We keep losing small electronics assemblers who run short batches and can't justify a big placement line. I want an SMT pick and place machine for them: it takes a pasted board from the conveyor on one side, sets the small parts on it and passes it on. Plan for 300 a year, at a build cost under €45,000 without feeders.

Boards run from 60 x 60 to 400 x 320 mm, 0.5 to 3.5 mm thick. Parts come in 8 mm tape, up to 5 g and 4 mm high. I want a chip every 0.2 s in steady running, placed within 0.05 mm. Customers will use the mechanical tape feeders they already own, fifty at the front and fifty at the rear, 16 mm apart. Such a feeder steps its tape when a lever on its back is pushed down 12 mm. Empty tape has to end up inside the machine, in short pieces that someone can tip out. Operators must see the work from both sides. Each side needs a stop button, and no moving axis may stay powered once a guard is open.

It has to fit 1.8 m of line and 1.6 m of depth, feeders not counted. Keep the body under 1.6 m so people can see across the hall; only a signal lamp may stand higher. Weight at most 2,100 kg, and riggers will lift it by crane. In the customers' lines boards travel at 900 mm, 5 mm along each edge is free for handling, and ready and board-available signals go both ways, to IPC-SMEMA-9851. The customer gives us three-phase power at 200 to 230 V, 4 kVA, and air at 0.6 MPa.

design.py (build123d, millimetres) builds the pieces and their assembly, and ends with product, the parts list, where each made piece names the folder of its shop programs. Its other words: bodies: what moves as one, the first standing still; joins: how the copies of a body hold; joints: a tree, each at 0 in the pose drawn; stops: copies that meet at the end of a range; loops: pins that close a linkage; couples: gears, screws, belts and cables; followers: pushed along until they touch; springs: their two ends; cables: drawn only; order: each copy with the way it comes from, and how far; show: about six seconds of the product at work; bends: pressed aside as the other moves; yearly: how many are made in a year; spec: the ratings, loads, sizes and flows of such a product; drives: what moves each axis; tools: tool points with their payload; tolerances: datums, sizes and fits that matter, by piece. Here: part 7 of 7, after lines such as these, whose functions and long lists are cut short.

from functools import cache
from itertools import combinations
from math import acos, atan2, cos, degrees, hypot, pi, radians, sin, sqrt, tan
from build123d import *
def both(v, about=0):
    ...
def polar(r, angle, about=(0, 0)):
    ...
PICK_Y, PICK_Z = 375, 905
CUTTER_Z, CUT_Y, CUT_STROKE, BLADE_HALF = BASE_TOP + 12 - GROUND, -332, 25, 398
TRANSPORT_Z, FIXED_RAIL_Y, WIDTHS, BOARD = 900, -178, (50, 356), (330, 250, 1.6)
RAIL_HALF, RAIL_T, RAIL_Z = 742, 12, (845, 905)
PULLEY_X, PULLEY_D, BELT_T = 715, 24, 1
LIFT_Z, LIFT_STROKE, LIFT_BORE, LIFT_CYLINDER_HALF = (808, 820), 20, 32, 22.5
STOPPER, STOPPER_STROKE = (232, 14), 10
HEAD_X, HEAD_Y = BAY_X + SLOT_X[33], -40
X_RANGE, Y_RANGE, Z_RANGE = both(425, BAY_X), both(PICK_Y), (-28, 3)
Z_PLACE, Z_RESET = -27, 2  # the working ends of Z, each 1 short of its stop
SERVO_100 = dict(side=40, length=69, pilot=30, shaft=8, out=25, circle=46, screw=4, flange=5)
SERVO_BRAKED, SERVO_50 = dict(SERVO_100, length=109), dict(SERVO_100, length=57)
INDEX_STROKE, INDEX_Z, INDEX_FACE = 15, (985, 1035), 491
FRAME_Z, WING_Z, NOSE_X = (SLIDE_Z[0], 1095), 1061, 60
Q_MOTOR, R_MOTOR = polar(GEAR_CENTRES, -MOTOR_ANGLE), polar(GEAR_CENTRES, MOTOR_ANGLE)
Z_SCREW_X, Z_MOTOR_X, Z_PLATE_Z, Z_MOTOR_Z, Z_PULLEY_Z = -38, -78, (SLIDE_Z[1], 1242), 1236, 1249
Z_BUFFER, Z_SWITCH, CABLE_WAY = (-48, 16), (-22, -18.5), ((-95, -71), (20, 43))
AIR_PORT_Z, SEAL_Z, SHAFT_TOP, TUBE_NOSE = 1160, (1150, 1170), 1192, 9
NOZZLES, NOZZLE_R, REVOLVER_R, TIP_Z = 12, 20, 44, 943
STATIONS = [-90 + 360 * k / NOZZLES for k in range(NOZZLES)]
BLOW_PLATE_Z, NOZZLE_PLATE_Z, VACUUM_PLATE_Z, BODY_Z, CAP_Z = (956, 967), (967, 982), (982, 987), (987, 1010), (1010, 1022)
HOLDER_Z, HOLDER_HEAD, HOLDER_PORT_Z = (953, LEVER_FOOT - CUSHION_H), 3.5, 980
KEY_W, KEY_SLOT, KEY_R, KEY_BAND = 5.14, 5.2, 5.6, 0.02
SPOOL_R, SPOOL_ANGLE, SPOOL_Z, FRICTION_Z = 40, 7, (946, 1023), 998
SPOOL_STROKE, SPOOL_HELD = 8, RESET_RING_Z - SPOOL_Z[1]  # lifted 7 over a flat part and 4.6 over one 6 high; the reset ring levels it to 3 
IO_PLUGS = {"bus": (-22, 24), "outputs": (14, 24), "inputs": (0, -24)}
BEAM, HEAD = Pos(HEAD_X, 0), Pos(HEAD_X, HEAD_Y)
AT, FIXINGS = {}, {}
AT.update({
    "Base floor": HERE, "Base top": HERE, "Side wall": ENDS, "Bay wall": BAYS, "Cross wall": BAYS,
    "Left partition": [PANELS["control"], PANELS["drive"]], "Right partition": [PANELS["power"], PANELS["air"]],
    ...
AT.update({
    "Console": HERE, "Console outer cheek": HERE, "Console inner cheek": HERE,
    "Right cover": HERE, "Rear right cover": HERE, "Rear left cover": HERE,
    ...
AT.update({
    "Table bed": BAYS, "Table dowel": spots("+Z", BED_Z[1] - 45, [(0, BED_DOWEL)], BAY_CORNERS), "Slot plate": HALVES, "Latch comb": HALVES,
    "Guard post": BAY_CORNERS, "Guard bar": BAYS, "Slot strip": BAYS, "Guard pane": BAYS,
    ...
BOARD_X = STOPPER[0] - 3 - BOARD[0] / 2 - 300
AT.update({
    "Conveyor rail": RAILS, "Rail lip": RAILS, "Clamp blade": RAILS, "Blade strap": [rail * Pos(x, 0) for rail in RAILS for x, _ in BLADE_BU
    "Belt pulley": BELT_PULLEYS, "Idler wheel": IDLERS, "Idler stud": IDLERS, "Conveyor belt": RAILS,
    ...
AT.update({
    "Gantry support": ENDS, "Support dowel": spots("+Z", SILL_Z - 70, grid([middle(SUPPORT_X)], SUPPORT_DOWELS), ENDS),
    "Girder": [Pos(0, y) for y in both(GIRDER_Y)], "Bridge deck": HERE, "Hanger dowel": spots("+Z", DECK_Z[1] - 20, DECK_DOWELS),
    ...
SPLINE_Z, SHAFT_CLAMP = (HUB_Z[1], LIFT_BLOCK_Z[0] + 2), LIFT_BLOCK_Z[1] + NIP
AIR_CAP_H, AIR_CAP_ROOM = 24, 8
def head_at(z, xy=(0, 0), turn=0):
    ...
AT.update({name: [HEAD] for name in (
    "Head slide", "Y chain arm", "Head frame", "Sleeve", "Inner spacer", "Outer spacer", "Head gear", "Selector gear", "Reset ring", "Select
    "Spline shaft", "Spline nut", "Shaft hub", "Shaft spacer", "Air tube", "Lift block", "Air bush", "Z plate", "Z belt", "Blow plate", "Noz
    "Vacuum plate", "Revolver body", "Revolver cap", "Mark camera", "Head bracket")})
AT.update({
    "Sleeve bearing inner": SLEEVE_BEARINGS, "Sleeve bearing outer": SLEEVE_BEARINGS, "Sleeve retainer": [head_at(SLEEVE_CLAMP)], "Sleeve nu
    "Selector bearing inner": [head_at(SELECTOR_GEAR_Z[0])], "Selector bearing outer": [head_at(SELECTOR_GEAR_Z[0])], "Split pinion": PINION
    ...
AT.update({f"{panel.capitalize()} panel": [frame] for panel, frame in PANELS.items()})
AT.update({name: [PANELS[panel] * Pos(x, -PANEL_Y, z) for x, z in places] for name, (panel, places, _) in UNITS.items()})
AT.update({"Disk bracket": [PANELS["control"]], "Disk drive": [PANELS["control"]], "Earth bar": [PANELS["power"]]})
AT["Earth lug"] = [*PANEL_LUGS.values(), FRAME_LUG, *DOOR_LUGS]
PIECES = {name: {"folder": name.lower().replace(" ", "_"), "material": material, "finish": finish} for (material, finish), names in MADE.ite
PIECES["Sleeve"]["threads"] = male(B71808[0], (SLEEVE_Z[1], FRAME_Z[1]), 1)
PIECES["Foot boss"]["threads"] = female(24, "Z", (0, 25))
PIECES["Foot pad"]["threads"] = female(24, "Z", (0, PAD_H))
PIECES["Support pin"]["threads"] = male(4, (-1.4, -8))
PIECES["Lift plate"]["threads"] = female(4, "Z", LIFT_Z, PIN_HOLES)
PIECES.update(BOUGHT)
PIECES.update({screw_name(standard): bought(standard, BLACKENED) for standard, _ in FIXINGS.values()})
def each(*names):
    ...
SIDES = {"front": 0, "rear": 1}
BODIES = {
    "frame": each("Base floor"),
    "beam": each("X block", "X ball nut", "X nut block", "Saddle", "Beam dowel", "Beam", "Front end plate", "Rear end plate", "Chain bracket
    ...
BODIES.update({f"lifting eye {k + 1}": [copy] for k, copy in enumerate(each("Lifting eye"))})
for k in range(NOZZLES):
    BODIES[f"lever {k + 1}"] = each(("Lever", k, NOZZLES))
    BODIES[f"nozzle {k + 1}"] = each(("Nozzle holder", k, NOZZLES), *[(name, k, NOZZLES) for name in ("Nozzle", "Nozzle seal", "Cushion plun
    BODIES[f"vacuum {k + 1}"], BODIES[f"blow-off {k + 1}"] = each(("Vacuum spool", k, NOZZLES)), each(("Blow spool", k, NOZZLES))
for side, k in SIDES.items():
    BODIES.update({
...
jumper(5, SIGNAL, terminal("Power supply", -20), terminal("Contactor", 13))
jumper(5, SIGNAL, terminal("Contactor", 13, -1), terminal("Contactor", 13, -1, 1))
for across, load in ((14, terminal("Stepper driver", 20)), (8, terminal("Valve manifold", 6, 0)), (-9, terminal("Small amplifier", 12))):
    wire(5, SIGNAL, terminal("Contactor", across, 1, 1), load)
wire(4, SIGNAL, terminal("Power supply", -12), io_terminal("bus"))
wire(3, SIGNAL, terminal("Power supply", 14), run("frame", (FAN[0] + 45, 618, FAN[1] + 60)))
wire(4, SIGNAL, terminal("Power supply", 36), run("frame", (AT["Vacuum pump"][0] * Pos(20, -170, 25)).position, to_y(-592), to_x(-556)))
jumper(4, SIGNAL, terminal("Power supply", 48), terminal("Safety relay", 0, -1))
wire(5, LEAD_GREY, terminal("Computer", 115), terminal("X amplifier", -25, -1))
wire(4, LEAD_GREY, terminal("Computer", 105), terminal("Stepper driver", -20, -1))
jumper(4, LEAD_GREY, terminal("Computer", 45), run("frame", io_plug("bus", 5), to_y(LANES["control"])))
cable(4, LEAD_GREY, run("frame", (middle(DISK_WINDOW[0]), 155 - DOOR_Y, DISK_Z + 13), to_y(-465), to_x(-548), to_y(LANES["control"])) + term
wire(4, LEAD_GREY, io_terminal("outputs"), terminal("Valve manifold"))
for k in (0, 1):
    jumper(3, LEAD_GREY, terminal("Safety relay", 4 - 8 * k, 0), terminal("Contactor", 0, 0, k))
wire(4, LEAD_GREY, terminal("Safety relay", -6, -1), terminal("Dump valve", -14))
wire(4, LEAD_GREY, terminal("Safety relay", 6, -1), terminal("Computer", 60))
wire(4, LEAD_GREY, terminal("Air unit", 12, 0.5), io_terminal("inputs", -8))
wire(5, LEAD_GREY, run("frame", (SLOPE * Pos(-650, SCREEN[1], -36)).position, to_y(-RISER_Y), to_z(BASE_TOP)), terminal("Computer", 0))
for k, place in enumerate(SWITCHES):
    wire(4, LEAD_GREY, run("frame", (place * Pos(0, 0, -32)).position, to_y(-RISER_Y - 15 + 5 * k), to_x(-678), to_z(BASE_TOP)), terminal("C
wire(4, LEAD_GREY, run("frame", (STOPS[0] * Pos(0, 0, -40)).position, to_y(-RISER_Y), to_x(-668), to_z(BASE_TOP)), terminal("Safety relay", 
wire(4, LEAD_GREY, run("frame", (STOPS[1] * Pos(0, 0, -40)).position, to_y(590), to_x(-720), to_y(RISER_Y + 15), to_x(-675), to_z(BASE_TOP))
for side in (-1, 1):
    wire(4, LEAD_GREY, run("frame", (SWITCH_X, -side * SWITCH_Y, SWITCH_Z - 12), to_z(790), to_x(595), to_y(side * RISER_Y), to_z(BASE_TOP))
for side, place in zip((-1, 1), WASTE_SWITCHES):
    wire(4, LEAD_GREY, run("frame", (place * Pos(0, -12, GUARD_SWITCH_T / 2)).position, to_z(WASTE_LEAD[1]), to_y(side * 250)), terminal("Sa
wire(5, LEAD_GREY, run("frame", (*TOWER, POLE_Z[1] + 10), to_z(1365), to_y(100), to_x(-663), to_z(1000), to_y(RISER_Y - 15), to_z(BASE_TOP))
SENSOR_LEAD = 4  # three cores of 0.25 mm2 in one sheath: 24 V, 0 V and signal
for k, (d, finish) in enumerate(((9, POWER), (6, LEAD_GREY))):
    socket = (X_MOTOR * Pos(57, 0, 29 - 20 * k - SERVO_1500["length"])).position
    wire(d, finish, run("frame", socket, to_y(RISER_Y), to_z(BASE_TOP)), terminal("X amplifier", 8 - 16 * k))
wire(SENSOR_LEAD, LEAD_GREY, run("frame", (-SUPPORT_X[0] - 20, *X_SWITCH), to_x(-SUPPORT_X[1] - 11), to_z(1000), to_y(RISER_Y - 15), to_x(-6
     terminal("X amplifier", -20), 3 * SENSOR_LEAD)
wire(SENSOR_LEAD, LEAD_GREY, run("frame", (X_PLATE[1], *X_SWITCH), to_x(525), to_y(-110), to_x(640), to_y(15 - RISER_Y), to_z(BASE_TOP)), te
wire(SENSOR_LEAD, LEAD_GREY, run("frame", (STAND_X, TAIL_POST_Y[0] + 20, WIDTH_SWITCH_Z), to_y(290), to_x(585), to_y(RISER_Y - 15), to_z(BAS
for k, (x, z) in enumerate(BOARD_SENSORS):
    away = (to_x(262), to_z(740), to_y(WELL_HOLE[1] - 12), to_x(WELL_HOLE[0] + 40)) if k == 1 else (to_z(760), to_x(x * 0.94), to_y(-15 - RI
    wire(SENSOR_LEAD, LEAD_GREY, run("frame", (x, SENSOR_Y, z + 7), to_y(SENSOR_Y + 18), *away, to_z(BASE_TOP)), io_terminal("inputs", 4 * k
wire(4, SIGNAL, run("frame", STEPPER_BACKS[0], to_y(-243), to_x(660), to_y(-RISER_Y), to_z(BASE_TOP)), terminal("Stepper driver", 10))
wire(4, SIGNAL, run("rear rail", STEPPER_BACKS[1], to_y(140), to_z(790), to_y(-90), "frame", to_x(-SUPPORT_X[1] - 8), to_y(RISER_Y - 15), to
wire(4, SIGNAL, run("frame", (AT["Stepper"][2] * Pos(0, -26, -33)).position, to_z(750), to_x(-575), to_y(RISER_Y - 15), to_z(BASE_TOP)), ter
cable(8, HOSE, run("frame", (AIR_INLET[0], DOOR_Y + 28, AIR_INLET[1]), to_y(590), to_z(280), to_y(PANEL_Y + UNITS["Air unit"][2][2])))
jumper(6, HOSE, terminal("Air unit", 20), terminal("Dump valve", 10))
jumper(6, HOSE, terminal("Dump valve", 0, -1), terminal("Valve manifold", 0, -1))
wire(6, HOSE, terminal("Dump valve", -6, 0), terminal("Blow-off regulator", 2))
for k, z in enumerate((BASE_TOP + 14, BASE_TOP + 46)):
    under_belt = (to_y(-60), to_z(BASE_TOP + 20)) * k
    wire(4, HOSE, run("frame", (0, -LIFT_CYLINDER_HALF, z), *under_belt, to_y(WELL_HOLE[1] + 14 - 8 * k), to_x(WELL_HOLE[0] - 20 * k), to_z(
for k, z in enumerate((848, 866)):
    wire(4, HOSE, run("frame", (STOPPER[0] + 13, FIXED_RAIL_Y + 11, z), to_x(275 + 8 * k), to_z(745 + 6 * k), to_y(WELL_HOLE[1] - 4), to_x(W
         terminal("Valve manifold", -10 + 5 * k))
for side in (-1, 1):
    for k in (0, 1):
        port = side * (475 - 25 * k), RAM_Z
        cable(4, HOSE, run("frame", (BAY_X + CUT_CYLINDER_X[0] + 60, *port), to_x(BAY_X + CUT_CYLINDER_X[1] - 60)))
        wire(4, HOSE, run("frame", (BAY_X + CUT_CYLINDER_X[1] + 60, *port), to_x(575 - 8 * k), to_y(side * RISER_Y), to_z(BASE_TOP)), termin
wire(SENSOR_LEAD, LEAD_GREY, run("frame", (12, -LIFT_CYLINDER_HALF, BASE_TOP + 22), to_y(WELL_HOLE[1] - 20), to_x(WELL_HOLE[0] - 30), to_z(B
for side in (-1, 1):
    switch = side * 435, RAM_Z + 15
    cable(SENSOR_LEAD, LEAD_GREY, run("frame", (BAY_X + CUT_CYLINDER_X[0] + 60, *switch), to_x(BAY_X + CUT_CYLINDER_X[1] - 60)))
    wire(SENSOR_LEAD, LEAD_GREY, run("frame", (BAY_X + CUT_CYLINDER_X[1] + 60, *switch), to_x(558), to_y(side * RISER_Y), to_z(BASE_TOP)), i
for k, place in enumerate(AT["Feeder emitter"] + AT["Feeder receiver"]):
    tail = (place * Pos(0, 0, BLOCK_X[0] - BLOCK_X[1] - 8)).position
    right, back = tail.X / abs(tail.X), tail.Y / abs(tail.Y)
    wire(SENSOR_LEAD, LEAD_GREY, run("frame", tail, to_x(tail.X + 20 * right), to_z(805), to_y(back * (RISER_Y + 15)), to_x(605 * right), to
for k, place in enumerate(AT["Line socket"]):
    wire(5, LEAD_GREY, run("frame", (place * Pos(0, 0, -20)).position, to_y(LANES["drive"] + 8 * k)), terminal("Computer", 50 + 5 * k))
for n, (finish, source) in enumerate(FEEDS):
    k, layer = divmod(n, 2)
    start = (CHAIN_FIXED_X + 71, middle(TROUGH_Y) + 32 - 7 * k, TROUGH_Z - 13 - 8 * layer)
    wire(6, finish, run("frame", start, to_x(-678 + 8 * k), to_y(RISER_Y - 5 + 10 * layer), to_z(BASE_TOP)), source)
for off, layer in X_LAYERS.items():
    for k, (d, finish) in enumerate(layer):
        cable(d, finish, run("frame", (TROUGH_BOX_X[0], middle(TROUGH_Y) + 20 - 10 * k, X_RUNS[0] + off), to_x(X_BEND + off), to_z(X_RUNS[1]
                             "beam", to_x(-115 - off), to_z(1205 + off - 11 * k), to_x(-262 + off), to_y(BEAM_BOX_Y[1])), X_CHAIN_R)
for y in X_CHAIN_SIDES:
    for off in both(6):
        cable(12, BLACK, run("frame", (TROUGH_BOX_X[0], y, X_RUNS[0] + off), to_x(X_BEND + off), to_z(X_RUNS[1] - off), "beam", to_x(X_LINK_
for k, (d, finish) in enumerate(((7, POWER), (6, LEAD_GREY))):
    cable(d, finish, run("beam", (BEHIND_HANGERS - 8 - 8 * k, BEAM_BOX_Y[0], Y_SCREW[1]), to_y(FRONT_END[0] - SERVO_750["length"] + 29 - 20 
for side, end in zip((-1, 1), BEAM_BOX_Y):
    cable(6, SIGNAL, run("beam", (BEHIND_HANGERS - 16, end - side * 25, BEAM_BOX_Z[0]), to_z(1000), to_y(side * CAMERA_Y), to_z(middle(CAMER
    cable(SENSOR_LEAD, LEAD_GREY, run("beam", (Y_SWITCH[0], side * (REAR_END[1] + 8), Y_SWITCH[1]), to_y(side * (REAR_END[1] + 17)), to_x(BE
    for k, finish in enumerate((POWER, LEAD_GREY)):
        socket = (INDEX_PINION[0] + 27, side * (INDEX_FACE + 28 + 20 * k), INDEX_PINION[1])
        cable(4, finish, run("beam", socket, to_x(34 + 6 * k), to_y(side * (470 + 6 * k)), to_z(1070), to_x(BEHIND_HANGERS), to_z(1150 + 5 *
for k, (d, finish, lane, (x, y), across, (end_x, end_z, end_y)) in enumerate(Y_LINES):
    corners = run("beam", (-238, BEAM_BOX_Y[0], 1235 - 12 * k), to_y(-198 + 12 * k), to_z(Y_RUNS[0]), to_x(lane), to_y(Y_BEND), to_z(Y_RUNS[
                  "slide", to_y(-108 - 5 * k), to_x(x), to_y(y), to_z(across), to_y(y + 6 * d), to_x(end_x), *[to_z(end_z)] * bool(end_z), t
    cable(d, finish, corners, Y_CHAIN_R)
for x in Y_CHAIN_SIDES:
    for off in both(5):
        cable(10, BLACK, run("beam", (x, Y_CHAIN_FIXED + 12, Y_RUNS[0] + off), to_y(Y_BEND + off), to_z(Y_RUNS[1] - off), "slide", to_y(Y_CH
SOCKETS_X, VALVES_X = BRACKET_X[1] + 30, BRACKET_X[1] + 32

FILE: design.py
for k, finish in enumerate((POWER, LEAD_GREY)):
    up = 29 - 20 * k
    cable(3.5, finish, run("slide", (64 + 5 * k, -30, 1255), to_y(-58 - 5 * k), to_x(Z_MOTOR_X), to_z(Z_MOTOR_Z - SERVO_BRAKED["length"] + up), to_y(-27)))
    cable(3.5, finish, run("slide", (76 + 5 * k, -30, 1244 + 5 * k), to_y(-53), to_x(16 + 6 * k), to_z(WING_Z + SERVO_100["length"] - up), to_x(Q_MOTOR[0] + 27)))
    cable(3.5, finish, run("slide", (SOCKETS_X, 20, 1245 + 8 * k), to_x(100 + 5 * k), to_y(53), to_z(WING_Z + SERVO_50["length"] - up), to_x(R_MOTOR[0] + 27)))
cable(4, SIGNAL, run("slide", (SOCKETS_X, -8, 1250), to_x(108), to_z(1070), to_x(NOSE_X + 32)))
HEAD_PLUGS = {name: io_plug(name, 0, 0) - HEAD.position for name in IO_PLUGS}
cable(3, LEAD_GREY, run("slide", HEAD_PLUGS["bus"], to_x(100), to_z(1250), to_x(SOCKETS_X)))
cable(3, LEAD_GREY, run("slide", HEAD_PLUGS["outputs"], to_x(102), to_z(1150), to_x(VALVES_X)))
cable(SENSOR_LEAD, LEAD_GREY, run("slide", HEAD_PLUGS["inputs"], to_x(92), to_y(-66), to_z(1262), to_x(Z_SWITCH[0]), to_y(Z_SWITCH[1]), to_z(Z_PLATE_Z[1] + 8)))
cable(4, HOSE, run("slide", (70, -24.5, AIR_PORT_Z), to_y(-56), "lift block", to_x(30), to_y(-14)))
cable(4, HOSE, run("slide", (82, -24.5, 1150), to_y(-63), to_x(0), "lift block", to_z(SHAFT_CLAMP + AIR_CAP_H + 9), to_y(-14)))

# ---------------------------------------------------------------- the product

PICK_LINE, FEED_IN = NOZZLE_R - PICK_Y - HEAD_Y, STOPPER[0] - 3.5 - BOARD[0] / 2 - BOARD_X
BELT_TURN = degrees(FEED_IN / (PULLEY_D / 2 + BELT_T))
BOARD_REST = TRANSPORT_Z - RAIL_Z[1] + LIFT_STROKE
SPOOL_LIFT, SPOOL_RESET = SPOOL_STROKE + Z_RANGE[0] - Z_PLACE, SPOOL_HELD - Z_RESET
SHOW = [
    {"move": {"board": FEED_IN, "front belt": BELT_TURN, "rear belt": BELT_TURN, "stopper": STOPPER_STROKE, "y": PICK_LINE, "selector": SPOOL_ANGLE}, "seconds": 1.2},
    {"move": {"z": Z_PLACE, "lift": BOARD_REST, "vacuum 1": SPOOL_LIFT}, "seconds": 0.35},
    {"move": {"z": 0, "vacuum 1": SPOOL_HELD}, "seconds": 0.25},
    {"move": {"head rotation": 30, "front index": INDEX_STROKE}, "seconds": 0.25},
    {"move": {"z": Z_PLACE, "front index": 0, "vacuum 12": SPOOL_LIFT}, "seconds": 0.3},
    {"move": {"z": 0, "vacuum 12": SPOOL_HELD, "front cutter": CUT_STROKE}, "seconds": 0.25},
    {"move": {"x": -270, "y": 70, "head rotation": 120, "selector": 90 - SPOOL_ANGLE, "front cutter": 0}, "seconds": 0.9},
    {"move": {"z": Z_PLACE, "blow-off 12": SPOOL_LIFT}, "seconds": 0.3},
    {"move": {"z": 0, "blow-off 12": SPOOL_HELD}, "seconds": 0.25},
    {"move": {"x": -40, "y": -90, "head rotation": 180, "selector": 180 - SPOOL_ANGLE}, "seconds": 0.6},
    {"move": {"z": Z_PLACE, "blow-off 1": SPOOL_LIFT}, "seconds": 0.3},
    {"move": {"z": 0, "blow-off 1": SPOOL_HELD}, "seconds": 0.25},
    {"move": {"z": Z_RESET, **dict.fromkeys(("vacuum 1", "vacuum 12", "blow-off 1", "blow-off 12"), SPOOL_RESET), "lift": 0, "stopper": 0}, "seconds": 0.3},
    {"move": {"x": 200, "y": 330, "z": 0, "board": 2 * FEED_IN, "front belt": 2 * BELT_TURN, "rear belt": 2 * BELT_TURN}, "seconds": 1},
]
NOZZLE_TIP = list((AT["Nozzle"][0] * Pos(0, 0, 1)).position)
FLOWS = [
    {"of": "air", "bar": 0.7, "in": NOZZLE_TIP, "out": list(head_at(AIR_PORT_Z, (10.5, 0)).position), "open": {"vacuum 1": SPOOL_HELD}, "shut": {"vacuum 1": SPOOL_RESET}, "bore": 0.5},
    {"of": "air", "bar": 0.5, "in": list(head_at(SHAFT_TOP - 2).position), "out": NOZZLE_TIP, "open": {"blow-off 1": SPOOL_LIFT}, "shut": {"blow-off 1": SPOOL_HELD}, "bore": 0.5},
]

REVOLVER_STACK = ("Revolver cap", "Revolver body", "Vacuum plate", "Nozzle plate", "Blow plate")
TOLERANCES = {
    # Dowel holes that lie far apart are reamed through both pieces once these are set true; the revolver's bores are finished through its dowelled stack.
    "together": [["Gantry support", "Base top"], ["Table bed", "Table block"], ["Saddle", "Beam"], *[list(pair) for pair in combinations(REVOLVER_STACK, 2)]],
    "Nozzle holder": {"features": [{"at": [1 - KEY_R, y, HOLDER_Z[1] - HOLDER_HEAD / 2], "place": KEY_BAND} for y in both(KEY_W / 2)]},
    "Revolver body": {"features": [{"at": [*polar(KEY_SLOT / 2, a + turn, polar(NOZZLE_R - 4, a)), BODY_Z[1] - 5], "place": KEY_BAND} for a in STATIONS for turn in both(90)]},
}

product = {
    "name": "Chip placer",
    "yearly": 300,
    "pieces": PIECES,
    "bodies": BODIES,
    "joins": JOINS,
    "joints": JOINTS,
    "stops": STOPS_AT,
    "loops": LOOPS,
    "couples": COUPLES,
    "followers": FOLLOWERS,
    "springs": SPRINGS,
    "bends": [each(("Tape pad", k), ("Fixed blade", k)) for k in SIDES.values()],
    "drives": DRIVES,
    "tools": [{"on": "Nozzle-1", "at": list(AT["Nozzle"][0].position), "payload_kg": 0.005}],
    # Mains, three phases 4 kVA, wired in without a plug: gland, isolator, breaker 13 A, filter, transformer.
    #   Its earth core ends on the earth bar, which has one terminal each for the base, the other three panels, both doors that carry mains and the secondary's star point.
    # 200 V 12 A from the transformer, through a second breaker of 13 A and two contactors in series, on 1.5 mm2 to the amplifiers: X 1500 W (30 A peak, 2.5 mm2 to the motor),
    #   Y 750 W (15 A peak, 1.5 mm2), and five of 100 W (3 A peak, 0.5 mm2) for Z, head rotation, selector and both indexes. Each has a power and an encoder cable, keeps its
    #   encoder's turns with a battery, and brakes its motor through resistors when the power drops. The X and Y amplifiers read their own overtravel switches; that of Z frees the brake.
    #   X has cables of its own; the others run by the trough's box, the X chain and the beam's box, and those of the head by the Y chain (14 cores of power, 18 of encoders) to its sockets.
    # 24 V 20 A from the power supply, each branch fused: computer 8 A (screen, buttons, disk drive, three cameras, motion and I/O bus), vacuum pump 4 A slow, fan, safety relay,
    #   two I/O boards of 1 A, and 8 A through both contactors' fourth poles to the stepper driver (both belts, width and its home switch), the manifold's common and the Z brake.
    #   The cabinet's board switches four valves and three tower lamps, and reads three board sensors, the pressure switch, the lift's two ends,
    #   and each cutter's end of cut (the switches of its two cylinders in series);
    #   the head's switches two valves (holding vacuum; working line to vacuum or blow-off), and reads the Z switch and the vacuum sensor.
    #   The computer feeds and reads the light beams over both feeder banks, and its relay card gives and reads the ready and board-available contacts at the two line sockets.
    # Both stop buttons and the coded switches of both hoods and both waste boxes feed the safety relay's two channels. It drops both contactors and the dump valve, and tells
    #   the computer: servos, steppers and cylinders lose their power, and the Z brake closes.
    # Air, 0.49 MPa: cock on the door, air unit, dump valve, then the manifold (lift, stopper, two cutters of two cylinders each) and the regulator for blow-off, 0.05 MPa.
    #   Blow-off air and vacuum run through both chains to the head's valves.
    "cables": CABLES,
    "tolerances": TOLERANCES,
    "order": ORDER,
    "show": SHOW,
    "spec": {"grams": 1800000, "volts": 200, "watts": 4000, "flows": FLOWS},
}
